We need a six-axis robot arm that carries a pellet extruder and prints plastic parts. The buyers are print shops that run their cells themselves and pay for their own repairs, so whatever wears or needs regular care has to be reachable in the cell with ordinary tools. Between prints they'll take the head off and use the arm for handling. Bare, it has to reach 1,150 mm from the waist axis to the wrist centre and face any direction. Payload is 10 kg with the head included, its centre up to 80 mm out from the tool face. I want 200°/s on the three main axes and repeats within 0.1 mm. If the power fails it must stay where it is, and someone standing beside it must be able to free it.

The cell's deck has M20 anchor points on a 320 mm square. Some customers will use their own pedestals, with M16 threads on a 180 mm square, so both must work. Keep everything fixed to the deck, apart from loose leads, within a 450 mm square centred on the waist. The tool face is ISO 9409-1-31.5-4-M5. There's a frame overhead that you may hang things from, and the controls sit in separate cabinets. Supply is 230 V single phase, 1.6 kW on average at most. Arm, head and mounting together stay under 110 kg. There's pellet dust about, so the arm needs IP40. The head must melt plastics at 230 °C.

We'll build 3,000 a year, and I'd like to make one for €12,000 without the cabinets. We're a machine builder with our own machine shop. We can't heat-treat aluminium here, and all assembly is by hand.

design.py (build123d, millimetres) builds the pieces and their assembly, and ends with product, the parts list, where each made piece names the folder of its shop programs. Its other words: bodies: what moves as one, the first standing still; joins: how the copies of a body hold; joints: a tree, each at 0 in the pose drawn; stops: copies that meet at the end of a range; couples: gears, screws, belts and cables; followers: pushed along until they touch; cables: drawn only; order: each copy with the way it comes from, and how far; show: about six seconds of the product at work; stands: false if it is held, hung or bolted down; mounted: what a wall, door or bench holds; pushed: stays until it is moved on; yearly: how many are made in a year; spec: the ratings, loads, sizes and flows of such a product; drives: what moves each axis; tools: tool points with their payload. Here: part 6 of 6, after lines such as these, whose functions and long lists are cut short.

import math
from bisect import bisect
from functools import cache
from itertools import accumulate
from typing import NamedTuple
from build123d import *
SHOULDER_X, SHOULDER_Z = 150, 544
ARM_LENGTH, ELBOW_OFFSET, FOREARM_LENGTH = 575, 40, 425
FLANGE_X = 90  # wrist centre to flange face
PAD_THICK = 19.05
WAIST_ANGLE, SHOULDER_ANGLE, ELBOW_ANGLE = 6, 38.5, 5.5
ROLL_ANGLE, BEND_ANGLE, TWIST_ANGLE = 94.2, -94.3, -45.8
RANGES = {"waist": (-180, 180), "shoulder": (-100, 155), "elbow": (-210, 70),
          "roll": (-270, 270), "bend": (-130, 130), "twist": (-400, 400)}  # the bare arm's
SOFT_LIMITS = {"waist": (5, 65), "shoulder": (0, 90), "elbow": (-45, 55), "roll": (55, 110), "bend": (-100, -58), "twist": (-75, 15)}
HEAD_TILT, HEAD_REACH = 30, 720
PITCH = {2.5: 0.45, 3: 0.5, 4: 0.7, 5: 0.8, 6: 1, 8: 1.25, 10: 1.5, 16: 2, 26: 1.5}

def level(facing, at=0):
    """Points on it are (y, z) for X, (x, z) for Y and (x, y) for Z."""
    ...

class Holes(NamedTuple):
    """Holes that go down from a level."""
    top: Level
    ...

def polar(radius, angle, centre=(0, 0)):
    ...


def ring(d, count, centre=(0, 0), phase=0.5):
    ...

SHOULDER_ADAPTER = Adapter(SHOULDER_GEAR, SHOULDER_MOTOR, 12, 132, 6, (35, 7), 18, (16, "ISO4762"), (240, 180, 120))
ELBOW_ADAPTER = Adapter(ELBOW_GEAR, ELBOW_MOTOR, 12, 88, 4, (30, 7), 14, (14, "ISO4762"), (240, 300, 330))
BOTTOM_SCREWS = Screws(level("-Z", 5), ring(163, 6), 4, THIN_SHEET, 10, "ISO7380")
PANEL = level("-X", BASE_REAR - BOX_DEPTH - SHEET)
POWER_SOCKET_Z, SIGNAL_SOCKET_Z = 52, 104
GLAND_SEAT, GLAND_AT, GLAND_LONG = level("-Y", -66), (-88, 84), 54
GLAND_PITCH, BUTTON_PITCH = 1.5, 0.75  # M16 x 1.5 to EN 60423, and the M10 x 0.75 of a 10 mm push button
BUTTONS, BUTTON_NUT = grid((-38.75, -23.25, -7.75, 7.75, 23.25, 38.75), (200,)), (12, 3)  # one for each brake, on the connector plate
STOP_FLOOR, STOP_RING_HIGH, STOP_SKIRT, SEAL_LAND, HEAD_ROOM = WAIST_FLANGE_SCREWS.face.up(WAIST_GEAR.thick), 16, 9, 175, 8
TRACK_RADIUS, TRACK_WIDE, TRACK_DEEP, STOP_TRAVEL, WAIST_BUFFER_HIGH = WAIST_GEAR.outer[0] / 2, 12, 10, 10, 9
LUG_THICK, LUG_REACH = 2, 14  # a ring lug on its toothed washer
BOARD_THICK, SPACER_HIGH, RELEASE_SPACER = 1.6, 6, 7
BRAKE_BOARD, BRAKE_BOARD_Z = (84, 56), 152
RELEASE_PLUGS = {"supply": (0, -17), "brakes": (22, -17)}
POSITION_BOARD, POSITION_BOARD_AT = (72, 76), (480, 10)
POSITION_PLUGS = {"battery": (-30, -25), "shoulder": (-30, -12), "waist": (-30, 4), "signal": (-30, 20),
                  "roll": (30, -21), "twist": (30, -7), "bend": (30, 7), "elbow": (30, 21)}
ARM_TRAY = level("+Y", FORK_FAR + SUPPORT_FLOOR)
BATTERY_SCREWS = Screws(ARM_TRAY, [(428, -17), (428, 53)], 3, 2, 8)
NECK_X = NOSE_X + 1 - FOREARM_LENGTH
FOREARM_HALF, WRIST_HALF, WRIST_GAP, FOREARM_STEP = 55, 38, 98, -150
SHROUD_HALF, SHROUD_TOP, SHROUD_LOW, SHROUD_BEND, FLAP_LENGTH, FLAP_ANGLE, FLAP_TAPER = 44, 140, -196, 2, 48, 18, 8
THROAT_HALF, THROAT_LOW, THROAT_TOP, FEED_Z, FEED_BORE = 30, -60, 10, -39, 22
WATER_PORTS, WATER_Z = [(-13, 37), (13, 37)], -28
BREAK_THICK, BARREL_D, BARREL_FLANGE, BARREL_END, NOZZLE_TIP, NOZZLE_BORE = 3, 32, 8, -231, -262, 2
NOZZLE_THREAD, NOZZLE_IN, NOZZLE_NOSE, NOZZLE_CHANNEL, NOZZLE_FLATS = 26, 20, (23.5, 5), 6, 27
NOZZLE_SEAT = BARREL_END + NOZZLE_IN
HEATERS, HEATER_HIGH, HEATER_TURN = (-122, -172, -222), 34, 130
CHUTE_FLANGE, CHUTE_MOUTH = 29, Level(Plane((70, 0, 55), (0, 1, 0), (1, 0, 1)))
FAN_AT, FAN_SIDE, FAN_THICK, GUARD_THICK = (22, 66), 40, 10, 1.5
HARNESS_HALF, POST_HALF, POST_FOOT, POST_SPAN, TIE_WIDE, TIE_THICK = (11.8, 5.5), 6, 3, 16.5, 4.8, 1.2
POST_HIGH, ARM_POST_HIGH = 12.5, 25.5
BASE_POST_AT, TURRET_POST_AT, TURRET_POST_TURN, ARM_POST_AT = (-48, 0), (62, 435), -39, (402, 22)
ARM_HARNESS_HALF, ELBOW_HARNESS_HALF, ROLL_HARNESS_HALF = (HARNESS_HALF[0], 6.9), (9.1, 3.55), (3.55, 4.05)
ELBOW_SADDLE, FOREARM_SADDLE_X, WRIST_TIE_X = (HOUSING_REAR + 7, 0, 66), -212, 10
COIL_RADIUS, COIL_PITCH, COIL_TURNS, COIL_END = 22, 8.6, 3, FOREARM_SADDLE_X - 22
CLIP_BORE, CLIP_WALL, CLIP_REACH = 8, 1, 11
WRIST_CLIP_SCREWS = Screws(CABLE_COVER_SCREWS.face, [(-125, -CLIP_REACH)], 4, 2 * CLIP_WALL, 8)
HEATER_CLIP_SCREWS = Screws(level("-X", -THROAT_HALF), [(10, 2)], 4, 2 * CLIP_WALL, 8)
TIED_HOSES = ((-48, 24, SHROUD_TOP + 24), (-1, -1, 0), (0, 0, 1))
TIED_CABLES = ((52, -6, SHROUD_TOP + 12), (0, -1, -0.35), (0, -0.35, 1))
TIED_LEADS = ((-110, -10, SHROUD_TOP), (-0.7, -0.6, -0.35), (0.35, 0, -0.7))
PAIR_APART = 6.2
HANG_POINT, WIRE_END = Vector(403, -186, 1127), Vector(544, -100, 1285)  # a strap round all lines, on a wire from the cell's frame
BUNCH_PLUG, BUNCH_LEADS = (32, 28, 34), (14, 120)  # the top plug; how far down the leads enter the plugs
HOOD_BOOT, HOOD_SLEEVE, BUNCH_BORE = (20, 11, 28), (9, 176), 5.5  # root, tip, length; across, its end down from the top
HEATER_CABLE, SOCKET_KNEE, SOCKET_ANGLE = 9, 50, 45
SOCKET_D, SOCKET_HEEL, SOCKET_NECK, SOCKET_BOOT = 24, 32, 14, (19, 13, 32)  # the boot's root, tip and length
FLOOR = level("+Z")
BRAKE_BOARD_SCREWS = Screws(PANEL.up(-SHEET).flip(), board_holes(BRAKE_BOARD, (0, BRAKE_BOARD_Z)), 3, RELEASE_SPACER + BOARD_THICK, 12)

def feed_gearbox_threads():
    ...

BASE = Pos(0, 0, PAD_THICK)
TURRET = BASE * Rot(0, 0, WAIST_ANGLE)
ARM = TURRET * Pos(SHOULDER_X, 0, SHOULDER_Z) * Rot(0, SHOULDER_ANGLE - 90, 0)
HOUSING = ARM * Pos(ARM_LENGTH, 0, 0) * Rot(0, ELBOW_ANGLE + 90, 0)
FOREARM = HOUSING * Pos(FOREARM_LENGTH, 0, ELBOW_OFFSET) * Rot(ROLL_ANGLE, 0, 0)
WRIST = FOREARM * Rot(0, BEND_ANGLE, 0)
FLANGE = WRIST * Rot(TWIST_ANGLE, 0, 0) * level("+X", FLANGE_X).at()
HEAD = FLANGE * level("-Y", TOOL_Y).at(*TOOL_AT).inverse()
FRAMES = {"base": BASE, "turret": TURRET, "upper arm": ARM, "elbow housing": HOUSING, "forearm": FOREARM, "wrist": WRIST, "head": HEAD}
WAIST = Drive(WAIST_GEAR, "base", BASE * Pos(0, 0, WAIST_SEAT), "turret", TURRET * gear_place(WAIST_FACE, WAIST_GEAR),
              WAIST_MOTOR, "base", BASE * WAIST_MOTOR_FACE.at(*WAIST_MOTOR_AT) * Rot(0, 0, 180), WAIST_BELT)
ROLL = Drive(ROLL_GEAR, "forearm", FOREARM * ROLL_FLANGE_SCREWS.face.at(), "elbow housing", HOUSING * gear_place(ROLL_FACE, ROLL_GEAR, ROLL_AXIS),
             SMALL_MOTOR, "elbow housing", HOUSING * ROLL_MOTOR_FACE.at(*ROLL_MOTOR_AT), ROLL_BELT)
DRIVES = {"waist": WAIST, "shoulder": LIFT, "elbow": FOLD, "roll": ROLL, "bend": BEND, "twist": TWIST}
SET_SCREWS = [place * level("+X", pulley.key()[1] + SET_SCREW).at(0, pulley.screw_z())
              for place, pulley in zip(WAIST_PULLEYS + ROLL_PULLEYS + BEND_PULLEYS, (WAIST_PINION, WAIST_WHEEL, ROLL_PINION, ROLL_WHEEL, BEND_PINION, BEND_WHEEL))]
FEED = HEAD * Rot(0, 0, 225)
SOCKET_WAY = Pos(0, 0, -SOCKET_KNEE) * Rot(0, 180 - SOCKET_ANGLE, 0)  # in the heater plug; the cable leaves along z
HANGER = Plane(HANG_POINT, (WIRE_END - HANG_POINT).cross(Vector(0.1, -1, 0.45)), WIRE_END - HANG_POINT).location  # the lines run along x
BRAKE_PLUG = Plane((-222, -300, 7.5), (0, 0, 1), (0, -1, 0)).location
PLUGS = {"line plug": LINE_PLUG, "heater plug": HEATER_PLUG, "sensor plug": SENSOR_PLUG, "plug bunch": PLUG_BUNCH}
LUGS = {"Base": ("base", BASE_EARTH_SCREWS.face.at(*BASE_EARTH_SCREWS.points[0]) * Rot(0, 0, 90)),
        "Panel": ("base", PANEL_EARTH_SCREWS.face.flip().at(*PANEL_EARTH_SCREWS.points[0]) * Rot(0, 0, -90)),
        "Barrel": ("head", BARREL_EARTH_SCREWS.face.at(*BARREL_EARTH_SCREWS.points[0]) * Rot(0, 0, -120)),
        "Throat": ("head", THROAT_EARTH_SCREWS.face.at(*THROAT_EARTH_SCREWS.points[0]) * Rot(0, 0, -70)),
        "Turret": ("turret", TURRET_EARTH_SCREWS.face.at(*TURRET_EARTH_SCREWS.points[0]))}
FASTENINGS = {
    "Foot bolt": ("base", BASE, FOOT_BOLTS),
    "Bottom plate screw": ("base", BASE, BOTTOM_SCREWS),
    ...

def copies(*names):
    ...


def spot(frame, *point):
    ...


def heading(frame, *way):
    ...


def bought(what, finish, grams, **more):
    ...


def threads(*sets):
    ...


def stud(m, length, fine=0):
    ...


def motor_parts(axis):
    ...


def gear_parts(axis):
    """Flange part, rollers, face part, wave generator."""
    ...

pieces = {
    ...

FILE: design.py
    "Release sign": bought("self-adhesive sign 92 x 37: names of the six joints, and \"Support the arm first\"", "white plastic", 2),
    "Battery": bought("lithium encoder backup battery 3.6 V 2.4 Ah, primary, with fuse", "blue plastic", 25),
    **{name: bought("planetary gearbox frame 60, ratio 20:1", "steel", grams) for name, grams in (("Feed carrier", 180), ("Feed sun", 40))},
    "Feed gearbox": bought("planetary gearbox frame 60, ratio 20:1", "aluminium", 560, threads=threads(*feed_gearbox_threads())),
    **{name: bought("NEMA 23 servo motor 48 V 250 W with driver and encoder", finish, grams)
       for name, finish, grams in (("Feed motor", "black paint", 680), ("Feed rotor", "steel", 260))},
    "Band heater": bought("clamp band heater 32 x 34, 230 V 200 W, with thermocouple and thermal fuse", "stainless steel", 75),
    "Water fitting": bought("push-in fitting M6 for 6 mm tube", "brass", 7, threads=stud(6, 6)),
    "Fan": bought("fan 40 x 10, 24 V 1.5 W", "black plastic", 15),
    "Fan guard": bought("finger guard 40 x 40", "black plastic", 2),
    "Line plug": bought("in-line plug and socket for the screw motor, 10 poles", "light grey plastic", 40),
    "Heater plug": bought("screw-locked in-line plug and socket for heaters and fan, 9 poles and earth, 230 V 10 A, IP67; the plug with a cable gland, "
                          "the angled socket moulded onto PUR robot cable 10 x 0.5 mm2, 300/500 V", "black plastic", 35),
    "Sensor plug": bought("plug-in terminal strip for three thermocouples", "white plastic", 18),
    "Plug bunch": bought("in-line plug and socket for three thermocouples, in latched hoods with cable glands and a sleeve", "black plastic", 70),
    "Hanger strap": bought("cable tie 4.8 x 300, with a hanging eye", "black plastic", 2, material="PA6"),
    "Hanger wire": bought("steel wire rope 1.5 mm, with a loop at each end", "steel", 4),
    "Brake plug": bought("round plug M12, 3 poles, 24 V 4 A", "black plastic", 15),
    "Side gland": bought("cable gland M16 x 1.5 on a long stem, nickel-plated brass, for 4 to 8 mm", "stainless steel", 85, threads=stud(16, 8, GLAND_PITCH)),
    "Release button nut": bought("panel nut M10 x 0.75", "steel", 1, threads=threads(Holes(FLOOR.up(BUTTON_NUT[1]), [(0, 0)], 10, BUTTON_NUT[1], "tap", BUTTON_PITCH))),
    "Supply plug": bought("multi-coupling plug for power, signals and water, 230 V 10 A", "grey paint", 320),
}
pieces["Foot bolt"]["finish"] = "blackened steel"
for name in FASTENINGS:
    if any(word in name.lower() for word in ("cover", "hatch", "forearm plate", "turret plate", "shroud")):
        pieces[name]["finish"] = "zinc steel"
NOZZLE_THREADS = {"d": NOZZLE_THREAD, "pitch": PITCH[NOZZLE_THREAD], "from": [0, 0, BARREL_END], "to": [0, 0, NOZZLE_SEAT - NOZZLE_NOSE[1]]}
pieces["Barrel"]["threads"], pieces["Nozzle"]["threads"] = [NOZZLE_THREADS | {"male": False}], [NOZZLE_THREADS | {"male": True}]

bodies = {
    "base": copies("Pad", "Base"),
    "turret": copies("Turret", "Turret plate", "Turret cover", "Turret support", "Turret support cover", "Turret dowel", "Waist sleeve", "Waist seal",
                     "Shoulder seal", "Shoulder hub", "Shoulder bearing inner ring", "Shoulder buffer", "Shoulder stop pin",
                     "Waist stop pin", "Shoulder pressure ring") + ["Harness post-2", "Cable tie-2", "Earth lug-5"],
    "upper arm": copies("Upper arm", "Arm cover", "Arm support", "Arm support cover", "Arm dowel", "Shoulder adapter", "Shoulder shaft seal",
                        "Shoulder O-ring", "Shoulder oil plug", "Shoulder bearing outer ring", "Elbow seal", "Elbow hub", "Elbow bearing inner ring", "Elbow buffer",
                        "Elbow stop pin", "Position board", "Position board spacer", "Battery", "Arm harness post", "Arm cable tie",
                        "Shoulder oil plug washer", "Elbow pressure ring"),
    "elbow housing": copies("Elbow housing", "Elbow cover", "Elbow adapter", "Elbow shaft seal", "Elbow O-ring", "Elbow bearing outer ring",
                            "Roll motor plate", "Roll belt", "Roll seal", "Belt hatch", "Elbow oil plug", "Elbow oil plug washer",
                            "Elbow harness bridge", "Elbow cable tie"),
    "forearm": copies("Forearm", "Forearm support", "Forearm dowel", "Forearm plate", "Belt cover", "Cable cover", "Roll sleeve", "Bend motor plate",
                      "Bend belt", "Wrist hub", "Wrist cable bush", "Wrist bearing inner ring", "Cable clip", "Forearm harness bridge", "Forearm cable tie"),
    "wrist": copies("Wrist body", "Wrist cover", "Wrist bearing outer ring", "Twist adapter", "Twist shaft seal", "Twist O-ring", "Wrist cable tie"),
    "head": copies("Tool flange", "Tool dowel", "Tool adapter", "Back plate", "Throat", "Thrust housing", "Thrust bearing housing ring", "Heat break",
                   "Barrel", "Nozzle", "Band heater", "Water fitting", "Water plug", "Shroud", "Chute", "Hopper", "Hopper flange", "Hopper insert", "Feed gearbox",
                   "Feed motor", "Fan", "Fan guard", "Fan nut", "Edge guard", "Feed liner", "Adapter dowel",
                   "Throat dowel", "Pair tie", "Lead tie") + ["Cable clip-2", "Earth lug-3", "Earth lug-4"],
    "stop collar": copies("Stop collar"),
    **{f"{axis} rotor": copies(f"{axis.title()} shaft washer") for axis in ("shoulder", "elbow", "twist")},
    "feed screw": copies("Feed screw", "Feed key", "Coupling", "Feed carrier", "Thrust bearing shaft ring"),
    "feed rotor": copies("Feed rotor", "Feed sun"),
    **{name: copies(name.capitalize()) for name in PLUGS},
}
for name, (body, _, _) in FASTENINGS.items():
    bodies[body] += copies(name)


def hinge(name, on, moves, frame, way=(0, 0, 1), **more):
    return {"name": name, "type": "hinge", "on": on, "moves": moves, "at": spot(frame, 0, 0, 0), "axis": heading(frame, *way), **more}


# joint: frame, axis, angle as drawn, rated and peak N m, degrees a second
AXES = {"waist": (WAIST.flange, (0, 0, 1), WAIST_ANGLE, 250, 520, 280), "shoulder": (ARM, (0, 1, 0), SHOULDER_ANGLE, 335, 800, 228),
        "elbow": (HOUSING, (0, 1, 0), ELBOW_ANGLE, 125, 380, 300), "roll": (ROLL.flange, (0, 0, -1), ROLL_ANGLE, 20, 60, 400),
        "bend": (WRIST, (0, 1, 0), BEND_ANGLE, 20, 44, 405), "twist": (FLANGE, (0, 0, 1), TWIST_ANGLE, 10, 23, 600)}
joints = [hinge(axis, on, moves, frame, way, range=[round(end - angle, 1) for end in RANGES[axis]],
                soft_limits=[round(end - angle, 1) for end in SOFT_LIMITS[axis]])
          for (axis, (frame, way, angle, *_)), on, moves in zip(AXES.items(), FRAMES, list(FRAMES)[1:])]
joints += [hinge("feed", "head", "feed screw", HEAD), hinge("feed rotor", "head", "feed rotor", HEAD * Pos(0, 0, SHROUD_TOP))]
joints += [hinge("stop collar", "base", "stop collar", BASE * STOP_FLOOR.up(STOP_RING_HIGH).at(), range=[-STOP_TRAVEL, STOP_TRAVEL])]
joints += [hinge(name, "base", name, frame, range=[-15, 15], slack=True) for name, frame in PLUGS.items()]
couples = [{"follows": "feed rotor", "drive": "feed", "ratio": 20, "between": ["Feed sun-1", "Feed carrier-1"], "unit": True}]
joins = [[f"{a}-1", f"{b}-1", "press"] for a, b in (
    ("Waist sleeve", "Waist circular spline"), ("Roll sleeve", "Roll flexspline"), ("Waist seal", "Turret"), ("Shoulder seal", "Turret"),
    ("Elbow seal", "Upper arm"), ("Roll seal", "Elbow housing"), ("Shoulder bearing outer ring", "Upper arm"), ("Shoulder bearing inner ring", "Shoulder hub"),
    ("Elbow bearing outer ring", "Elbow housing"), ("Elbow bearing inner ring", "Elbow hub"), ("Wrist bearing outer ring", "Wrist body"),
    ("Wrist bearing inner ring", "Wrist hub"), ("Thrust bearing housing ring", "Thrust housing"), ("Thrust bearing shaft ring", "Feed screw"),
    ("Wrist cable bush", "Wrist hub"), ("Feed liner", "Throat"), ("Waist stop pin", "Turret"),
    *((f"{axis} shaft seal", f"{axis} adapter") for axis in ("Shoulder", "Elbow", "Twist")))]
joins += [["Feed sun-1", "Feed rotor-1", "glue"]]  # the gearbox's own clamping collar holds its sun on the shaft
joins += [["Hopper flange-1", insert, "overmould"] for insert in copies("Hopper insert")]
joins += [["Hopper-1", "Hopper flange-1", "glue"], ["Hanger strap-1", "Hanger wire-1", "linked"]]
joins += [["Water plug-1", "Throat-1", "glue"]]  # thread sealant
joins += [["Release sign-1", "Connector plate-1", "glue"]]
joins += [[copy, "Stop ring-1", "glue"] for copy in copies("Waist buffer")]
joins += [[f"{axis} buffer-{k}", f"{axis} stop pin-{k}", "glue"] for axis in ("Shoulder", "Elbow") for k in (1, 2)]
TIED_TO = {"Cable tie-1": "Harness post-1", "Cable tie-2": "Harness post-2", "Arm cable tie-1": "Arm harness post-1",
           "Elbow cable tie-1": "Elbow harness bridge-1", "Forearm cable tie-1": "Forearm harness bridge-1", "Wrist cable tie-1": "Twist stator-1"}
joins += [[tie, post, "tie"] for tie, post in TIED_TO.items()]
# Dowels are m6 in H7, and seals are sold oversize. Both are drawn at size
joins += [[copy, f"{host}-1", "press"] for name, host in (("Foot dowel", "Pad"), ("Turret dowel", "Turret"), ("Arm dowel", "Upper arm"),
          ("Forearm dowel", "Forearm"), ("Tool dowel", "Tool flange"), ("Shoulder stop pin", "Turret"),
          ("Elbow stop pin", "Upper arm"), ("Adapter dowel", "Tool adapter"), ("Throat dowel", "Throat")) for copy in copies(name)]
joins += [[copy, "Barrel-1", "clamp"] for copy in copies("Band heater")] + [["Edge guard-1", "Shroud-1", "clamp"]]

for joint, (axis, drive) in zip(joints[:6], DRIVES.items()):
    name, rotor_body = axis.title(), f"{axis} rotor"
    stator, rotor, brake, encoder = copies(*motor_parts(axis))
    flange_part, rollers, face_part, generator = copies(*gear_parts(axis))
    bodies[drive.motor_on] += [stator, brake, encoder]
    bodies[drive.flange_on] += [flange_part, rollers]
    bodies[drive.face_on] += [face_part]
    along = {"axis": joint["axis"]}
    joints.append(hinge(rotor_body, drive.motor_on, rotor_body, drive.place) | along)
    input_body = f"{axis} input" if drive.belt else rotor_body
    # Seen from the motor's link, a flexspline turns against its wave generator, and a circular spline with it.
    output = face_part if drive.flange_on == drive.motor_on else flange_part
    ratio = (-drive.gear.ratio if "flexspline" in output else drive.gear.ratio + 1) * (1 if drive.motor_on == joint["on"] else -1)
    couples.append({"follows": input_body, "drive": axis, "ratio": ratio, "between": [generator, output], "unit": True})
    if drive.belt:
        bodies[rotor_body] = [rotor, f"{name} motor pulley-1", f"{name} set screw-1"]
        bodies[input_body] = [generator, f"{name} input pulley-1", f"{name} set screw-2"]
        joints.append(hinge(input_body, drive.motor_on, input_body, drive.flange) | along)
        couples.append({"follows": rotor_body, "drive": input_body, "between": copies(f"{name} motor pulley", f"{name} input pulley"), "belt": f"{name} belt-1"})
    else:
        bodies[rotor_body] += [rotor, generator]

# Full speed asks 4560 to 5510 rpm of the motors, and 8000 of the twist's, whose reducer may run at 8500.
# At 65 % for a strain wave stage and 97 % for a belt, the motors' rated torques give 256 N m at the waist, 372 at the shoulder, 130 at the elbow,
# 24 at roll and bend and 16 at the twist. The reducers bear 255, 586, 281, 44, 34 and 14 N m on average, and the peaks.
drives = [{"joint": axis, "by": copies(*motor_parts(axis)[:2]), "rated": rated, "peak": peak, "speed": speed, "brake": True}
          for axis, (*_, rated, peak, speed) in AXES.items()]
drives.append({"joint": "feed", "by": ["Feed motor-1", "Feed rotor-1"], "rated": 14, "peak": 40, "speed": 720, "brake": False})


# ---------------------------------------------------------------- order of assembly
def put(names, frame=None, way=(0, 0, 1), travel=60):
    names = [names] if isinstance(names, str) else names
    step = {"put": [copy for name in names for copy in ([name] if name[0] == "@" or name[-1].isdigit() else copies(name))]}
    return step | ({"from": heading(frame, *way), "travel": travel} if frame else {})


def screw_in(name, travel=0):
    _, frame, screws = FASTENINGS[name]
    return put(name, frame * screws.face.at(), travel=travel or screws.length + 25)


def screw_on(piece, screws=None, travel=60):
    """A piece comes from the side of its screws' heads, and they follow."""
    screws = screws or f"{piece} screw"
    return [put(piece, FASTENINGS[screws][1] * FASTENINGS[screws][2].face.at(), travel=travel), screw_in(screws)]


def group(name, *steps):
    return {"group": name, "steps": list(steps)}


def by_way_of(frame, *moves):
    return {"path": [[v * length for v in heading(frame, *way)] for way, length in moves]}


def pulley_on(axis, end, frame, way=(0, 0, 1)):
    k = ("motor", "input").index(end)
    return [put(f"{axis} {end} pulley", frame, way), put(f"{axis} set screw-{k + 1}", SET_SCREWS[2 * ("Waist", "Roll", "Bend").index(axis) + k])]


def belted_motor(axis):
    name, place = axis.title(), DRIVES[axis].place
    steps = [put(f"{name} motor plate", place), screw_in(f"{name} motor screw", 130)]
    pulley = pulley_on(name, "motor", place)
    return group(f"{axis} motor", put(motor_parts(axis)), *([*pulley, *steps, put("Waist belt", place)] if axis == "waist" else steps + pulley))


def coaxial_drive(axis):
    """The wave generator is keyed and screwed to the motor in the open, and the rest of its unit then goes over it."""
    name, place, (*unit, generator) = axis.title(), DRIVES[axis].flange, gear_parts(axis)
    return group(f"{axis} drive", put(f"{name} adapter"), put(f"{name} shaft seal", place), put(motor_parts(axis), place, (0, 0, -1)),
                 screw_in(f"{name} motor screw", 130), put(generator, place), *screw_on(f"{name} shaft washer", f"{name} shaft screw"),
                 put(f"{name} O-ring", place), put(unit, place))


def plug_bath(axis, adapter):
    return [put(f"{axis.title()} oil {piece}-{k}", DRIVES[axis].flange * port.at(), travel=30)
            for k, port in enumerate(adapter.oil_ports(), 1) for piece in ("plug washer", "plug")]


NEAR, FAR, AHEAD, BEHIND, BELOW = (0, -1, 0), (0, 1, 0), (1, 0, 0), (-1, 0, 0), (0, 0, -1)
# The two small belts are endless, and are slipped over their pulleys while the motor's plate is loose
order = [
    put("Pad"), put("Foot dowel", BASE),
    group("bottom", put("Bottom plate"), put("Harness post-1", BASE), screw_in("Base post screw"), put("Base post nut", BASE)),
    group("base", put("Base"), *screw_on("@bottom", "Bottom plate screw"), *screw_on("Earth lug-1", "Base earth screw")),
    put("@base", BASE), put("Foot washer", BASE, travel=240), screw_in("Foot bolt", 260),
    group("waist reducer", put(gear_parts("waist")), put("Waist sleeve", BASE, travel=110), *pulley_on("Waist", "input", BASE, BELOW)),
    *screw_on("@waist reducer", "Waist flange screw", 80),
    group("stop", put("Stop ring"), put("Waist buffer", BASE)), *screw_on("@stop", "Stop ring screw"), put("Stop collar", BASE),
    belted_motor("waist"),
    group("waist slide", put("@waist motor"), put("Waist motor bracket", BASE, BEHIND), *screw_on("Waist plate washer", "Waist plate screw")),
    put("@waist slide") | by_way_of(BASE, (BELOW, 22), (BEHIND, 220)), screw_in("Waist bracket screw"), screw_in("Belt jack screw"),
    put("Side gland", BASE, NEAR),
    group("panel", put("Connector plate"), *screw_on("Power socket"), *screw_on("Signal socket"), put("Release board spacer", BASE, AHEAD),
          *screw_on("Brake release board", "Release board screw"), screw_in("Panel earth screw"), put("Earth lug-2", BASE, AHEAD),
          put("Panel earth nut", BASE, AHEAD), put("Release button", BASE, BEHIND), put("Release button nut", BASE, AHEAD),
          put("Release sign", BASE, BEHIND)),
    group("turret", put("Turret"), put(["Waist seal", "Waist stop pin"], TURRET, BELOW),
          put(["Shoulder seal", "Shoulder stop pin", "Turret dowel"], TURRET, FAR), put("Shoulder buffer", TURRET, FAR)),
    put("@turret", TURRET), screw_in("Waist face screw", 160), put("Earth lug-5", TURRET, travel=160), screw_in("Turret earth screw", 160),
    coaxial_drive("shoulder"),
    group("upper arm", put("Upper arm"), *screw_on("@shoulder drive", "Shoulder flange screw", 200), *plug_bath("shoulder", SHOULDER_ADAPTER),
          put(["Shoulder bearing inner ring", "Shoulder bearing outer ring"], ARM, FAR), put(["Elbow seal", "Elbow stop pin", "Arm dowel"], ARM, FAR),
          put("Elbow buffer", ARM, FAR)),
    put("@upper arm", ARM, FAR, 260), *screw_on("Shoulder pressure ring", "Shoulder face screw"),
    *screw_on("Turret support"), *screw_on("Shoulder hub"),
    coaxial_drive("twist"), group("flange", put("Tool flange"), put("Tool dowel", FLANGE)),

    group("wrist", put("Wrist body"), put(["Wrist bearing inner ring", "Wrist bearing outer ring"], WRIST, NEAR),
          *screw_on(gear_parts("bend"), "Bend flange screw"), *pulley_on("Bend", "input", WRIST, FAR)),
    belted_motor("bend"),
    group("forearm", put("Forearm"), put("Forearm dowel", FOREARM, NEAR), put("@wrist", FOREARM, NEAR, 130), screw_in("Bend face screw"),
          *screw_on("Forearm support"), *screw_on("Wrist hub"), put("Wrist cable bush", FOREARM, NEAR),
          # The hub is pressed while the wrist is still empty, so that an anvil can back the bearing's inner ring.
          *screw_on("@twist drive", "Twist flange screw", 90), *screw_on("@flange", "Twist face screw"),
          *screw_on("@bend motor", "Bend plate screw", 110), put("Bend belt") | {"in_place": "threaded"},
          group("roll reducer", put(gear_parts("roll")), put("Roll sleeve", FOREARM, AHEAD, 100), *pulley_on("Roll", "input", FOREARM, BEHIND)),
          *screw_on("@roll reducer", "Roll flange screw")),
    belted_motor("roll"), coaxial_drive("elbow"),
    group("elbow", put("Elbow housing"), put("Roll seal", HOUSING, AHEAD), put("@forearm", HOUSING, AHEAD, 100), screw_in("Roll face screw", 190),
          put("@roll motor", HOUSING, BEHIND, 150), screw_in("Roll plate screw", 140), put("Roll belt") | {"in_place": "threaded"}, *screw_on("Belt hatch"),
          *screw_on("@elbow drive", "Elbow flange screw", 170), *plug_bath("elbow", ELBOW_ADAPTER),
          put(["Elbow bearing inner ring", "Elbow bearing outer ring"], HOUSING, FAR)),
    put("@elbow", ARM, FAR, 260), *screw_on("Elbow pressure ring", "Elbow face screw"), *screw_on("Arm support"), *screw_on("Elbow hub"),
    put("Position board spacer", ARM, FAR), *screw_on("Position board"), *screw_on("Battery"),
    *screw_on("Harness post-2", "Turret post screw"), *screw_on("Arm harness post", "Arm post screw"),
    *screw_on("Elbow harness bridge", "Elbow bridge screw"), *screw_on("Forearm harness bridge", "Forearm bridge screw"),
    # The harness is drawn in a lead at a time and plugged while all covers are off, and then tied down.
    *(put(tie) | {"in_place": "tied"} for tie in TIED_TO), *screw_on("Cable clip-1", "Wrist clip screw"), *screw_on("Base hatch", "Hatch screw"),
    put("Connector box", BASE, BEHIND, 80), *screw_on("@panel", "Connector box screw"),
    put("Turret plate", TURRET, BEHIND, 220), screw_in("Turret plate screw", 15),
    *(step for cover in ("Turret cover", "Turret support cover", "Arm cover", "Arm support cover", "Elbow cover", "Belt cover", "Cable cover",
                         "Forearm plate", "Wrist cover") for step in screw_on(cover)),
    screw_in("Arm cover end screw"),
    group("adapter", put("Tool adapter"), put("Adapter dowel", HEAD, NEAR)), *screw_on("@adapter", "Tool screw"),
    group("feed gear", put(["Feed gearbox", "Feed carrier", "Feed sun"]), put(["Feed motor", "Feed rotor"], HEAD), screw_in("Feed motor screw", 110),
          put("Coupling", HEAD, BELOW), put("Coupling screw-2", FEED, AHEAD)),
    group("feed drive", put("Thrust housing"), put(["Thrust bearing shaft ring", "Thrust bearing housing ring"], HEAD, BELOW), put("Feed screw", HEAD, BELOW),
          put("Feed key") | by_way_of(FEED, (AHEAD, 4), ((0, 0, 1), 60)),
          put("@feed gear", HEAD), screw_in("Feed gearbox screw"), put("Coupling screw-1", FEED, AHEAD)),
    group("extruder", put("Throat"), put("Feed liner", HEAD, travel=80), put("Throat dowel", HEAD, FAR),
          put("Water plug", HEAD, BEHIND), put("Water fitting", HEAD), put("@feed drive", HEAD, travel=230),
          # These screws come in from both sides, under the gearbox's square flange.
          *(put([f"Thrust housing screw-{k}" for k in pair]) | by_way_of(HEAD, ((0, 0, 1), 30), (way, 80))
            for pair, way in (((1, 2), BEHIND), ((3, 4), AHEAD))),
          put("Heat break", HEAD, BELOW, 150), put("Barrel", HEAD, BELOW, 150), screw_in("Barrel screw", 240),
          *screw_on("Earth lug-3", "Barrel earth screw"), put("Band heater", HEAD, BELOW, 160), put("Nozzle", HEAD, BELOW),
          *screw_on("Back plate", "Throat screw")),
    *screw_on("@extruder", "Back plate screw"), *screw_on("Earth lug-4", "Throat earth screw"), *screw_on("Cable clip-2", "Heater clip screw"),
    group("hopper", put("Hopper flange"), put("Hopper insert", HEAD * CHUTE_MOUTH.flip().at()), put("Chute", HEAD * CHUTE_MOUTH.flip().at()),
          screw_in("Hopper screw", 25), put("Hopper", HEAD * CHUTE_MOUTH.at())),
    *screw_on("@hopper", "Chute screw"),
    group("shroud", put("Shroud"), put("Fan", HEAD, BEHIND), *screw_on("Fan guard", "Fan screw"), put("Fan nut", HEAD, AHEAD, 20), put("Edge guard", HEAD)),
    put("@shroud", HEAD, NEAR, 130), screw_in("Left shroud screw"), screw_in("Right shroud screw"),
    put(["Line plug", "Heater plug"], BASE, NEAR), put(["Sensor plug", "Plug bunch", "Hanger wire"], BASE, NEAR),
    put(["Supply plug", "Brake plug"], BASE), put(["Pair tie", "Lead tie", "Hanger strap"]) | {"in_place": "tied"},
]

# ---------------------------------------------------------------- cables
def lead(d, finish, *stretches):
    """A stretch is (stations, place in the bundle). A station is (body, point, way, across); the bundle is wide across."""
    through = []
    for stations, (u, v) in stretches:
        for body, point, way, across in stations:
            way, across, frame = Vector(way).normalized(), Vector(across).normalized(), (FRAMES | PLUGS)[body]
            through.append([body, spot(frame, *(Vector(point) + across * u + way.cross(across) * v)), heading(frame, *way)])
    return {"d": d, "finish": finish, "through": through}


def alone(body, *stations):
    return [(body, point, way, (1, 0, 0)) for point, way in stations], (0, 0)


def backward(stations):
    return [(body, point, -Vector(way), across) for body, point, way, across in reversed(stations)]


def socket(axis, side, way=BEHIND):
    """The last station of a motor's power (1) or encoder (-1) lead, which arrives this way in the motor's frame."""
    drive = DRIVES[axis]
    place, way = FRAMES[drive.motor_on].inverse() * drive.place, Vector(way)
    return alone(drive.motor_on, (spot(place, *(drive.motor.plug(side) - way * 5)), heading(place, *way)))


def board_plug(name, high, way=BEHIND):
    """Up from a plug of the position board, and over this way."""
    u, v = POSITION_PLUGS[name]
    foot, way = Vector(POSITION_BOARD_AT[0] + u, ARM_TRAY.plane.origin.Y + SPACER_HIGH + BOARD_THICK, POSITION_BOARD_AT[1] - v), Vector(way).normalized()
    return [("upper arm", foot, FAR, BELOW), ("upper arm", foot + (way + FAR) * (high - foot.Y), way, BELOW)], (0, 0)


def hanging(before, after, *points):
    """Stations of a free run, from points (body, x, y, z) over the pad."""
    line = [Vector(before), *(Vector(point[1:]) for point in points), Vector(after)]
    stations = []
    for (body, *_), a, b, c in zip(points, line, line[1:], line[2:]):
        way, frame = (b - a).normalized() * (c - b).length + (c - b).normalized() * (b - a).length, FRAMES[body].inverse() * BASE
        stations.append((body, spot(frame, *b), heading(frame, *way), heading(frame, *way.cross(Vector(FAR)))))
    return stations


ABOVE, RISE, FLAT = (0, 0, 1), (0.63, 0, 0.78), (0.78, 0, -0.63)
SOCKET_X = PANEL.up(-12).plane.origin.X
# The harness inside the arm
UNDER_MOTOR = [("base", (SOCKET_X, 0, 43), AHEAD, FAR), ("base", (-100, 0, 28), AHEAD, FAR),
               *(("base", (BASE_POST_AT[0] + x, 0, BOTTOM_SCREWS.face.plane.origin.Z + POST_HIGH + HARNESS_HALF[1]), AHEAD, FAR) for x in (-POST_HALF, POST_HALF))]
THROUGH_WAIST = [("base", (4, 0, 72), ABOVE, FAR), ("base", (2, 0, 120), ABOVE, (1, 1, 0)), ("base", (0, 0, 170), ABOVE, AHEAD),
                 ("turret", (0, 0, 296), ABOVE, AHEAD), ("turret", (-10, 46, 343), FAR, (0.92, 0, -0.4)), ("turret", (-12, 80, 343), FAR, FLAT),
                 ("turret", (4, 106, 363), RISE, FLAT), ("turret", (70, 106, 445), RISE, FLAT)]
THROUGH_SHOULDER = [("turret", (SHOULDER_X, 110, SHOULDER_Z), RISE, FLAT), ("upper arm", (27, 86, 0), (0.2, -1, 0), BELOW),
                    ("upper arm", (34, 66, 0), (0.6, -1, 0), BELOW), ("upper arm", (72, 44, 4), (1, -0.3, 0.15), BELOW)]
UP_THE_ARM = [("upper arm", (200, 8, 28), AHEAD, BELOW), ("upper arm", (322, 0, 24), AHEAD, BELOW), ("upper arm", (360, 38, 24), FAR, BELOW),
              ("upper arm", (360, 78, 24), FAR, BELOW)]
ARM_TIE = [("upper arm", (ARM_POST_AT[0] + x, ARM_TRAY.plane.origin.Y + ARM_POST_HIGH + HARNESS_HALF[1], ARM_POST_AT[1]), AHEAD, BELOW)
           for x in (-POST_HALF, POST_HALF)]
OVER_THE_BOARD = [("upper arm", (450, 117, 14), (1, 0.05, -0.4), (-0.4, 0, -1)), ("upper arm", (528, 120, -30), AHEAD, BELOW)]
THROUGH_ELBOW = [("upper arm", (ARM_LENGTH, 120, -10), (1, 0, 0.4), (0.4, 0, -1)), ("elbow housing", (0, 94, 24), NEAR, AHEAD), ("elbow housing", (0, 68, 25), (0, -1, 0.2), AHEAD),
                 ("elbow housing", (0, 49, 37), (0, -1, 1), AHEAD), ("elbow housing", (-2, 26, 58), (-0.2, -1, 0.7), (1, -0.2, 0))]
ELBOW_TIE = [("elbow housing", Vector(ELBOW_SADDLE) + (x, 0, ELBOW_HARNESS_HALF[1]), BEHIND, NEAR) for x in (30, -9)]
THROUGH_ROLL = [("elbow housing", (-96, -1.5, 55), BELOW, NEAR),
                *(("elbow housing", (-81 + 53 * k, 0, ELBOW_OFFSET), AHEAD, (0, *polar(-1, 45 * k))) for k in range(4)), ("forearm", (NECK_X + 3, 0, 0), AHEAD, BELOW)]
COIL = [("forearm", (-273, 6, -12), (0.6, 0.72, -0.36), (-0.75, 0.4, -0.5)),
        *(("forearm", (COIL_END + COIL_PITCH * k / 4, *polar(COIL_RADIUS, 90 * k + 90)), (COIL_PITCH / math.tau, *polar(COIL_RADIUS, 90 * k + 180)), BEHIND)
          for k in range(-4 * COIL_TURNS - 1, 1)),
        ("forearm", (COIL_END + 1, -46, 6), (0.05, -1, -0.4), BEHIND)]
FOREARM_TIE = [("forearm", (FOREARM_SADDLE_X + x, -FOREARM_HALF - POST_FOOT - ROLL_HARNESS_HALF[1], 0), AHEAD, NEAR) for x in (-3, POST_HALF)]
WRIST_CLIP = [("forearm", (WRIST_CLIP_SCREWS.points[0][0] + x, -FOREARM_HALF - CLIP_BORE / 2 - CLIP_WALL, 0), AHEAD, NEAR) for x in (-6, 6)]
ROUND_THE_BEND = [("forearm", (-60, -62, -15), (1, 0, -0.35), (-0.25, -0.7, -0.7)), ("forearm", (0, -63, -29), AHEAD, BELOW),
                  ("forearm", (29, -63, 0), ABOVE, AHEAD), ("forearm", (-6, -64, 27), BEHIND, ABOVE),
                  ("forearm", (-29, -64, 10), BELOW, BEHIND), ("forearm", (-14, -64, -4), AHEAD, BELOW)]
THROUGH_WRIST = [("forearm", (0, -50, -4), FAR, BELOW), ("wrist", (-4, -34.5, 0), FAR, BEHIND),
                 *(("wrist", (WRIST_TIE_X + x, -22, 0), AHEAD, FAR) for x in (-1.5, 3))]
TO_THE_TURRET = UNDER_MOTOR + THROUGH_WAIST
TO_THE_ELBOW = TO_THE_TURRET + THROUGH_SHOULDER + UP_THE_ARM + ARM_TIE + OVER_THE_BOARD
DOWN_THE_ARM = backward(TO_THE_TURRET[2:] + THROUGH_SHOULDER + UP_THE_ARM + ARM_TIE)
# Places in the bundle of each power (1) and encoder (-1) lead: on the upper arm, and in the elbow
PLACES = {1: {"elbow": ((-3.2, -2.2), (-6.1, -0.5)), "bend": ((-4.2, 3.2), (-1.1, -1.5)), "twist": ((0, 3.2), (3, -1.5)), "roll": ((4.2, 3.2), (7.1, -1.5))},
          -1: {"elbow": ((-4.8, 6.8), (-1.5, 2)), "bend": ((-1.6, 6.8), (1.5, 2)), "twist": ((1.6, 6.8), (4.5, 2)), "roll": ((4.8, 6.8), (7.5, 2))}}
PAIRED = {1: -1.5, -1: 2}  # a wrist motor's two leads, side by side
RELEASE_X = BRAKE_BOARD_SCREWS.face.plane.origin.X + RELEASE_SPACER + BOARD_THICK
POWER, SIGNAL, BLACK, HOSE, BRAID = "#e8731a plastic", "#2f8f4a plastic", "black rubber", "#1488f0 plastic", "#b8a47e plastic"
EARTH = "#a6c832 plastic"
PAIR = (("red plastic", 1), ("black plastic", -1))
BATTERY_TOP = (BATTERY_SCREWS.points[0][0], ARM_TRAY.plane.origin.Y + 16, POSITION_BOARD_AT[1] - POSITION_PLUGS["battery"][1])


def release_plug(name):
    y, z = RELEASE_PLUGS[name]
    return alone("base", ((RELEASE_X, y, BRAKE_BOARD_Z + z), AHEAD), ((RELEASE_X + 26, y, BRAKE_BOARD_Z + z - 26), BELOW))


def past_the_elbow(axis, side):
    """A power lead (1) comes from the base. An encoder lead (-1) goes back from its plug on the position board, and joins it before the arm's tie."""
    on_arm, in_elbow = PLACES[side][axis]
    loop = [("upper arm", (452, 108, 54), (-1, 0.2, 0), ABOVE), ("upper arm", (ARM_POST_AT[0] - POST_HALF, 110, 54), BEHIND, ABOVE),
            ("upper arm", (ARM_POST_AT[0] - POST_HALF - 16, 110, 38), BELOW, BEHIND)]
    start = [(TO_THE_ELBOW, on_arm)] if side > 0 else [board_plug(axis, 99, (-1, 0, 1)), (loop + ARM_TIE + OVER_THE_BOARD, on_arm)]
    return *start, (THROUGH_ELBOW + ELBOW_TIE, in_elbow)


def past_the_roll(axis, side):
    return *past_the_elbow(axis, side), (THROUGH_ROLL + COIL + FOREARM_TIE, (2 if axis == "twist" else -2, PAIRED[side]))


def to_the_twist_motor(side):
    """Through the clip, once round the bend's axis, through its bush and the tie on the motor, and back to the socket under the wrist cover."""
    return (*past_the_roll("twist", side), (WRIST_CLIP + ROUND_THE_BEND + THROUGH_WRIST, (0, PAIRED[side])),
            alone("wrist", ((26, -23, -15 * side), (0, 0, -side)), ((13, -23, -28 * side), BEHIND), ((-13, -23, -28 * side), BEHIND)),
            socket("twist", side, (0, -side, 0)))


def in_plug(name, *along):
    return [(name, (0, 0, z), BELOW, BEHIND) for z in along]


THROUGH_GLAND = [((-128, -22, GLAND_AT[1] + 2), (0.4, -1, -0.2)), ((-108, -43.5, GLAND_AT[1]), (1, -0.1, 0)),
                 *((GLAND_SEAT.up(out).at(*GLAND_AT).position, NEAR) for out in (-6, GLAND_LONG)),
                 ((-112, -150, 52), (-0.7, 0, -1)), ((-160, -128, 6), (-1, 0.4, -0.25)), ((-205, -138, -10), (-0.6, -1, -0.3)),
                 ((-222, -200, 3 - PAD_THICK), NEAR), *((spot(BASE.inverse() * BRAKE_PLUG, 0, 0, z), NEAR) for z in (0, 8))]
# The lines to the head hang in loops from the strap, which swings on its wire; they stay slack everywhere within the soft limits.
FALL = [("base", -15, -190, 918), ("base", -153, -190, 678), ("base", -315, -190, 396), ("base", -440, -190, 130)]
TO_THE_FLOOR = [*hanging((73, -190, 1060), (-480, -190, 3), *FALL), ("base", (-520, -190, 3), BEHIND, BELOW)]
IN_THE_STRAP = [("base", HANG_POINT, heading(HANGER, *BEHIND), heading(HANGER, *BELOW))]
HOSE_RUN = hanging((757, -50, 884), HANG_POINT, ("head", 718, -91, 854), ("forearm", 639, -41, 702), ("base", 502, -99, 757),
                   ("base", 478, -140, 835), ("base", 467, -180, 982), ("base", 455, -200, 1080))
HOSE_TAIL = hanging(HANG_POINT, FALL[0][1:], ("base", 350, -196, 1138), ("base", 236, -200, 1080), ("base", 73, -200, 1030))
MOTOR_RUN = [*hanging((859, -95, 871), (539, -163, 912), ("head", 838, -131, 860), ("head", 725, -100, 752), ("forearm", 637, -53, 727),
                      ("base", 569, -112, 826)), *in_plug("line plug", 40, 25)]
PLUG_RUN = [*in_plug("line plug", -25, -40), *hanging((492, -163, 978), HANG_POINT, ("base", 446, -184, 1072))]
PLUG_TAIL = hanging(HANG_POINT, FALL[0][1:], ("base", 325, -178, 1145), ("base", 208, -182, 1116), ("base", 105, -182, 1112))
FROM_THE_HEAD = [("head", *TIED_LEADS), *hanging((699, -80, 868), (548, -62, 675), ("head", 653, -71, 785), ("forearm", 609, -15, 680))]
HEATER_RUN = FROM_THE_HEAD + hanging((609, -15, 680), (490, -165, 792), ("base", 548, -62, 675), ("base", 499, -145, 760))
SENSOR_RUN = FROM_THE_HEAD + hanging((609, -15, 680), (380, -178, 800), ("base", 525, -87, 684), ("base", 403, -136, 741))
HEATER_LINE = [*(("heater plug", spot(SOCKET_WAY, 0, 0, SOCKET_NECK + z), heading(SOCKET_WAY, *ABOVE), FAR) for z in (0, SOCKET_BOOT[2])),
               *hanging((440, -168, 915), HANG_POINT, ("base", 436, -172, 1040))]
HEATER_TAIL = hanging(HANG_POINT, FALL[0][1:], ("base", 340, -176, 1130), ("base", 230, -186, 1100), ("base", 105, -194, 1095))
INTO_THE_BUNCH, OUT_OF_THE_BUNCH = ([("plug bunch", (0, 0, z), BELOW, BEHIND) for z in ends]
                                    for ends in ((HOOD_SLEEVE[1], BUNCH_LEADS[1]), (BUNCH_LEADS[0], 0)))
SENSOR_RISE = hanging((399, -176, 1032), (412, -186, 1120), ("base", 410, -184, 1085))
SENSOR_TAIL = hanging(HANG_POINT, FALL[0][1:], ("base", 345, -164, 1120), ("base", 263, -168, 1118), ("base", 110, -170, 1150))


def from_lug(name):
    body, place = LUGS[name]
    return alone(body, (spot(place, LUG_REACH, 0, LUG_THICK), heading(place, *AHEAD)))


def up_the_head(k, core):
    """Through the clip on the throat, and over the shroud's guarded edge."""
    place = 3 * k + core + 1
    middle = (-THROAT_HALF - CLIP_BORE / 2 - CLIP_WALL, HEATER_CLIP_SCREWS.points[0][0] + CLIP_REACH)
    x, y = (ring(5.9, 9, middle) + ring(2, 2, middle))[place]
    return [*(((x, y, HEATER_CLIP_SCREWS.points[0][1] + z), ABOVE) for z in (-6, 6)), ((-34.5 - 2.1 * core, 24 + 2.5 * k, SHROUD_TOP - 4), ABOVE),
            ((-56, 21 + 4 * k, SHROUD_TOP + 14 - 2.5 * core), (-1, -0.4, -0.1))]


def earth_of(name, core, *stations):
    return from_lug(name)[0] + alone("head", *stations, *up_the_head(3, core))[0], (0, 0)


def from_heater(k, core):
    """Out of a heater's cap and up inside the shroud: cores -1 and 1 heat it, 0 is its thermocouple."""
    z, (x, y) = HEATERS[k] + HEATER_HIGH / 2, polar(2.2 * core, HEATER_TURN + 90)
    return alone("head", ((*polar(28, HEATER_TURN, (x, y)), z), (*polar(1, HEATER_TURN), 0)), ((*polar(37 + 2.2 * k, HEATER_TURN, (x, y)), z + 9 + 2.2 * k), ABOVE),
                 ((-34.5 - 2.1 * core, 24 + 2.5 * k, THROAT_LOW), ABOVE), *up_the_head(k, core))


def from_fan(side):
    y = FAN_AT[0] + 1.1 * side
    return alone("head", ((-SHROUD_HALF - FAN_THICK / 2, y, FAN_AT[1] + FAN_SIDE / 2), ABOVE), ((-72, y - 8, SHROUD_TOP), (-1, -0.5, 0.4)))


# Electrics. The robot's controller and the extruder's control box stand in cabinets of their own.
# Rails: 325 V DC link, 20 A peak, to the controller's six servo amplifiers; 24 V 3 A for the brakes, backed by a 1.2 Ah battery, and 24 V 0.5 A for the position board,
#   from the controller; 5 V 1 A, made on the position board; 3.4 V from the battery and its Schottky diode, which keeps the encoders' turns;
#   230 V 3 A, 48 V 8 A and 24 V 0.1 A from the extruder's control box, at the supply plug. The cabinets hold the mains fuses; each board has its own.
# Earth: from the power socket to a screw of its own on the base, on the connector plate and on the turret, and to each further link through its
#   motor's cable; supports and plates lie on bare machined seats. From the heater plug to a screw of its own on the barrel and on the throat,
#   which carries back plate and shroud on bare seats.
# Motors: an amplifier each, through the power socket's 25 A contacts. The leads are screened robot cable with thin ETFE cores: three phases,
#   earth and two for the brake. Waist (6 A) and shoulder (8 A; both 18 A peak) and elbow (4 A, 12 A peak): 4 x 1.0 + 2 x 0.25 mm2, cores 1.55
#   across, cable 6. Roll and bend (1.5 A, 4 A peak) and twist (1 A, 3 A peak): 6 x 0.25 mm2, cores 0.95 across, cable 4.
# Harness: every lead is clamped on both sides of each joint that it passes, so no plug takes a joint's motion. Free between the clamps are
#   540 mm at the waist, 660 at the shoulder, 390 at the elbow and 810 to 880, with a coil of three turns, at the roll, which keeps the twist
#   within 360 degrees a metre each way. At the bend the twist motor's leads wind and unwind in a flat loop round the axis.
# Brakes: the controller's brake output, a plain contact, and its 24 V come through the brake plug and the gland in the base's side (3 x 0.75 mm2)
#   to the brake release board, which feeds each brake by a core of its own, with a common return (7 x 0.25 mm2), at the power socket.
#   The board clamps the coils at 40 V, so that they close in about 20 ms. Each release button on the connector plate
#   frees one brake by hand, those of shoulder and elbow in short pulses. The relay of the brake output is fed without the battery, so that
#   its contact opens and the brakes close when the mains fail.
# Stop: the button on the controller drops one safety relay. It cuts the amplifiers and the brake output, and a third contact drops the contactor
#   in the extruder's control box, which feeds both the screw motor's 48 V and the heaters' 230 V.
# Encoders: a 3 mm lead each (three pairs of 0.09 mm2: 5 V, battery, data) to the position board, which only feeds them. Each data pair runs on
#   by itself to its own amplifier, through the signal socket and a 5.5 mm cable of seven pairs, the seventh for the board's 24 V.
# Head: two black cables to the screw motor's own driver (48 V; step, direction and alarm), two braided leads to each heater (a solid-state
#   relay each) and two to the fan, all through the heater plug and one 9 mm robot cable of 10 x 0.5 mm2, in one length to the supply plug;
#   a thermocouple lead from each heater through the sensor plug and the plug bunch to its temperature input; two hoses of cooling water to the throat.
# Soft limits: they hold from power-up. A key switch on the controller lifts them for the bare arm; it is in series with a contact in the
#   extruder's control box that closes only while the screw motor and all three thermocouples are unplugged.
cables = [
    lead(6, POWER, alone("base", ((SOCKET_X, -6, 61), AHEAD)), socket("waist", 1)),
    lead(6, POWER, (TO_THE_TURRET + THROUGH_SHOULDER, (3.2, -2.2)), (UP_THE_ARM[:1], (14, -10)), (UP_THE_ARM[1:] + ARM_TIE, (8.8, 0)),
         alone("upper arm", ((427, 111, -6), BELOW), ((408, 113, -25), BEHIND), ((364, 80, 5), (-0.1, -1, 0.25)), ((360, 38, 7), NEAR)),
         (backward(UP_THE_ARM[:2]), (17, 0)), alone("upper arm", ((90, 26, -22), (-1, 0.1, -0.6)), ((20, 30, -58), BEHIND), ((-30, 46, -51), (-1, 0.15, 0.3)),
                                                    ((-57, 47, -26), ABOVE)), socket("shoulder", 1)),
    lead(6, POWER, *past_the_elbow("elbow", 1), alone("elbow housing", ((-99, 8, 50), (0, 0.15, -1)), ((-74, 26, -2), (1, 0.8, -0.4))), socket("elbow", 1)),
    lead(4, POWER, *past_the_elbow("roll", 1), alone("elbow housing", ((-95, -9, 52), BELOW), ((-90, 2, -20), (0.2, 0.3, -1))), socket("roll", 1, ABOVE)),
    lead(4, POWER, *past_the_roll("bend", 1), socket("bend", 1, ABOVE)),
    lead(4, POWER, *to_the_twist_motor(1)),
    lead(3, SIGNAL, board_plug("waist", 99, (-1, 0, 1)), (DOWN_THE_ARM, (-8.2, 0)), alone("base", ((-82, -1, 37), (-1, 0.5, 0.4))), socket("waist", -1, ABOVE)),
    lead(3, SIGNAL, board_plug("shoulder", 106, (-1, 0, 0.3)), (backward(UP_THE_ARM + ARM_TIE), (-8.2, -3.2)),
         alone("upper arm", ((70, 40, 54), BEHIND), ((-22, 47, 49), (-1, 0, -0.2)), ((-51, 47, 20), BELOW)), socket("shoulder", -1)),
    lead(3, SIGNAL, *past_the_elbow("elbow", -1), alone("elbow housing", ((-100, 3, 53), BELOW), ((-88, 6, 16), (0.8, 0.4, -0.8)), ((-60, 32, 6), (1, 1.2, 0))),
         socket("elbow", -1)),
    lead(3, SIGNAL, *past_the_elbow("roll", -1), alone("elbow housing", ((-99, -9, 52), BELOW), ((-93, 2, -30), (0.2, 0.3, -1))), socket("roll", -1, ABOVE)),
    lead(3, SIGNAL, *past_the_roll("bend", -1), socket("bend", -1, ABOVE)),
    lead(3, SIGNAL, *to_the_twist_motor(-1)),
    lead(5.5, SIGNAL, board_plug("signal", 104, (-1, 0, 1.4)), (backward(UP_THE_ARM[1:] + ARM_TIE), (3, 2.2)),
         (backward(TO_THE_TURRET[2:] + THROUGH_SHOULDER + UP_THE_ARM[:1]), (8.8, 0)),
         alone("base", ((-104, 14, 30), (-1, 0, 0.2)), ((-126, 8, 58), (-0.1, -0.2, 1)), ((-136, -2, 86), (-0.6, -0.1, 1)), ((SOCKET_X, 0, SIGNAL_SOCKET_Z), BEHIND))),
    *(lead(1.5, finish, (board_plug("battery", 102)[0] + [("upper arm", BATTERY_TOP, NEAR, BELOW)], (side, 0))) for finish, side in PAIR),
    lead(4, BLACK, release_plug("brakes"), alone("base", ((-141, 20, 80), BELOW), ((SOCKET_X, 20, 62), BEHIND))),
    lead(6, BLACK, release_plug("supply"), alone("base", *THROUGH_GLAND)),
    *(lead(2, BLACK, alone("base", ((RELEASE_X, y / 2, BRAKE_BOARD_Z + 20), AHEAD), ((RELEASE_X + 12, 0.75 * y, BRAKE_BOARD_Z + 35), ABOVE),
                           (PANEL.up(-14).at(y, z).position, BEHIND))) for y, z in BUTTONS),
    *(lead(6, HOSE, alone("head", ((x, y, THROAT_TOP + 4), ABOVE), ((x, y, THROAT_TOP + 24), ABOVE), ((-18 + 4 * side, 39, SHROUD_TOP - 4), (-0.2, 0, 1))),
           ([("head", *TIED_HOSES)], (PAIR_APART / 2 * side, 0)), (HOSE_RUN, (-3.2 * side, 0)), (IN_THE_STRAP, (-6, 3.1 * side)),
           (HOSE_TAIL, (-3.2 * side, 0)), (TO_THE_FLOOR, (-3.2 * side, 12)))
      for (x, y), side in zip(WATER_PORTS, (-1, 1))),
    *(lead(6, BLACK, alone("head", ((22, 33, SHROUD_TOP + 25 - 4 * side), AHEAD)), ([("head", *TIED_CABLES)], (-PAIR_APART / 2 * side, 0)),
           (MOTOR_RUN, (3.05 * side, 0))) for side in (-1, 1)),
    *(lead(6, BLACK, (PLUG_RUN, (3.05 * side, 0)), (IN_THE_STRAP, place), (PLUG_TAIL, (3.05 * side, 0)), (TO_THE_FLOOR, (3.2 * side, -4)))
      for side, place in ((-1, (0, 2.9)), (1, (5.9, 1.6)))),

    *(lead(2, BRAID, start, (HEATER_RUN, polar(4.5, 45 * k)), (in_plug("heater plug", 29, 17), polar(3, 45 * k)))
      for k, start in enumerate([*(from_heater(k, core) for k in range(3) for core in (-1, 1)), from_fan(-1), from_fan(1)])),
    *(lead(2, EARTH, start, (HEATER_RUN, (side, 0)), (in_plug("heater plug", 29, 17), (side, 0)))
      for start, side in ((earth_of("Barrel", -1, ((-37, 20, THROAT_LOW - 2), ABOVE)), -1), (earth_of("Throat", 0), 1))),
    lead(2.5, EARTH, from_lug("Base"), alone("base", ((-135, 42, 46), (-1, -0.8, -0.2)), ((SOCKET_X, 20, 42), BEHIND))),
    lead(2.5, EARTH, from_lug("Panel"), alone("base", ((-150, 40, 76), (1, 0, -0.7)), ((-140, 32, 57), (0, -1, -0.8)), ((SOCKET_X, 20, 50), BEHIND))),
    lead(2.5, EARTH, (TO_THE_TURRET, (-8.4, -3.2)),
         alone("turret", ((62, 104, 466), -Vector(FLAT)), ((46, 104, 464), -Vector(RISE)), ((-14, 102, 378), -Vector(RISE)), ((-22, 80, 362), NEAR),
               ((-20, 40, 325), (0, -0.4, -1))), (backward(from_lug("Turret")[0]), (0, 0))),
    lead(HEATER_CABLE, BLACK, (HEATER_LINE, (0, 0)), (IN_THE_STRAP, (1.3, -4.6)), (HEATER_TAIL, (0, 0)), (TO_THE_FLOOR, (0, 3))),
    *(lead(2, BRAID, from_heater(k, 0), (SENSOR_RUN, (5 * k - 5, 9)), (in_plug("sensor plug", 19, 11), polar(1.3, 120 * k))) for k in range(3)),
    *(lead(2, BRAID, (in_plug("sensor plug", -11, -17) + INTO_THE_BUNCH, polar(1.3, 120 * k))) for k in range(3)),
    *(lead(2, BRAID, (OUT_OF_THE_BUNCH, polar(1.3, 120 * k)), (SENSOR_RISE, polar(3, 120 * k)), (IN_THE_STRAP, polar(8.6, 48 + 15 * k)),
           (SENSOR_TAIL, polar(3, 120 * k)), (TO_THE_FLOOR, polar(2, 120 * k, (0, -12)))) for k in range(3)),
]


def angles(x, y, z, turn=0, spin=0):
    flange = BASE.inverse() * Rot(0, 0, turn) * Pos(FLANGE.position + (x, y, z)) * Rot(0, 0, spin) * Pos(-FLANGE.position) * FLANGE
    centre = Vector(spot(flange, 0, 0, -FLANGE_X))
    out, up, fore = math.hypot(centre.X, centre.Y) - SHOULDER_X, centre.Z - SHOULDER_Z, math.hypot(FOREARM_LENGTH, ELBOW_OFFSET)
    span = math.hypot(out, up)
    waist = math.degrees(math.atan2(centre.Y, centre.X))
    shoulder = math.degrees(math.atan2(out, up) - math.acos((ARM_LENGTH ** 2 + span ** 2 - fore ** 2) / (2 * ARM_LENGTH * span)))
    elbow = math.degrees(math.atan2(ELBOW_OFFSET, FOREARM_LENGTH) + math.asin((ARM_LENGTH ** 2 + fore ** 2 - span ** 2) / (2 * ARM_LENGTH * fore)))
    hand = (Rot(0, 0, waist) * Rot(0, shoulder + elbow, 0)).inverse() * flange * level("+X").at().inverse()
    a, b, c = (heading(hand, *way) for way in (AHEAD, FAR, ABOVE))
    wrist = [math.degrees(angle) for angle in (math.atan2(-a[1], a[2]), -math.acos(a[0]), math.atan2(-b[0], -c[0]))]
    return {axis: round(angle - AXES[axis][2], 1) for axis, angle in zip(AXES, (waist, shoulder, elbow, *wrist))}


LAYER = [(0, -60), (25, -120), (0, -180), (25, -240), (-60, -240), (-85, -180), (-60, -120), (-85, -60), (-60, 0), (-85, 60), (0, 60), (25, 0)]
LAYER_Z, LAYER_TURN = -170, 20
show = [{"move": angles(25, 0, LAYER_Z, LAYER_TURN), "seconds": 0.9},
        *({"move": angles(x, y, LAYER_Z, LAYER_TURN) | {"feed": 120 * k}, "seconds": 0.3, "steady": True} for k, (x, y) in enumerate(LAYER, 1)),
        {"move": angles(-280, -280, 0, 50), "seconds": 0.9}, {"move": angles(-230, 0, 130, 55, 50), "seconds": 1.1},
        {"move": angles(90, 0, -40, 12), "seconds": 1.1}, {"move": angles(0, 0, 0), "seconds": 0.7}]

product = {
    "name": "Six-axis robot arm with pellet extruder for 3D printing",
    "yearly": 3000,
    "pieces": pieces, "bodies": bodies, "joins": joins, "joints": joints, "couples": couples, "drives": drives,
    "tools": [{"on": "Tool flange-1", "at": spot(FLANGE, 0, 0, 0), "payload_kg": 10,
               "soft_limits": {"tilt": HEAD_TILT, "point": spot(HEAD, 0, 0, SHROUD_TOP), "within": HEAD_REACH,
                               "of": spot(BASE * Pos(WIRE_END), 0, 0, -(WIRE_END - HANG_POINT).length)}}],
    "cables": cables, "order": order, "show": show,
    "followers": [{"joint": "stop collar", "between": ["Stop collar-1", "Waist stop pin-1"], "pushed": True}],
    "stops": [{"joint": "stop collar", "at": side * STOP_TRAVEL, "between": ["Stop collar-1", f"Waist buffer-{k}"]} for side, k in ((-1, 1), (1, 2))],
    "stands": False, "mounted": ["Pad-1", "Hanger wire-1"],
    # IP40 is the arm's; the head has open vents, and the watts are those of arm and head together
    "spec": {"grams": 99000, "volts": 230, "watts": 1400, "ip": 40, "hot": {copy: 230 for copy in copies("Band heater")},
             "flows": [{"of": "water", "bar": 1, "in": spot(HEAD, *WATER_PORTS[0], THROAT_TOP + 17), "out": spot(HEAD, *WATER_PORTS[1], THROAT_TOP + 17), "bore": 3}],
             "mates": [["Tool flange-1", "PCD 31.5"], ["Base-1", "holes 180"]]},
}
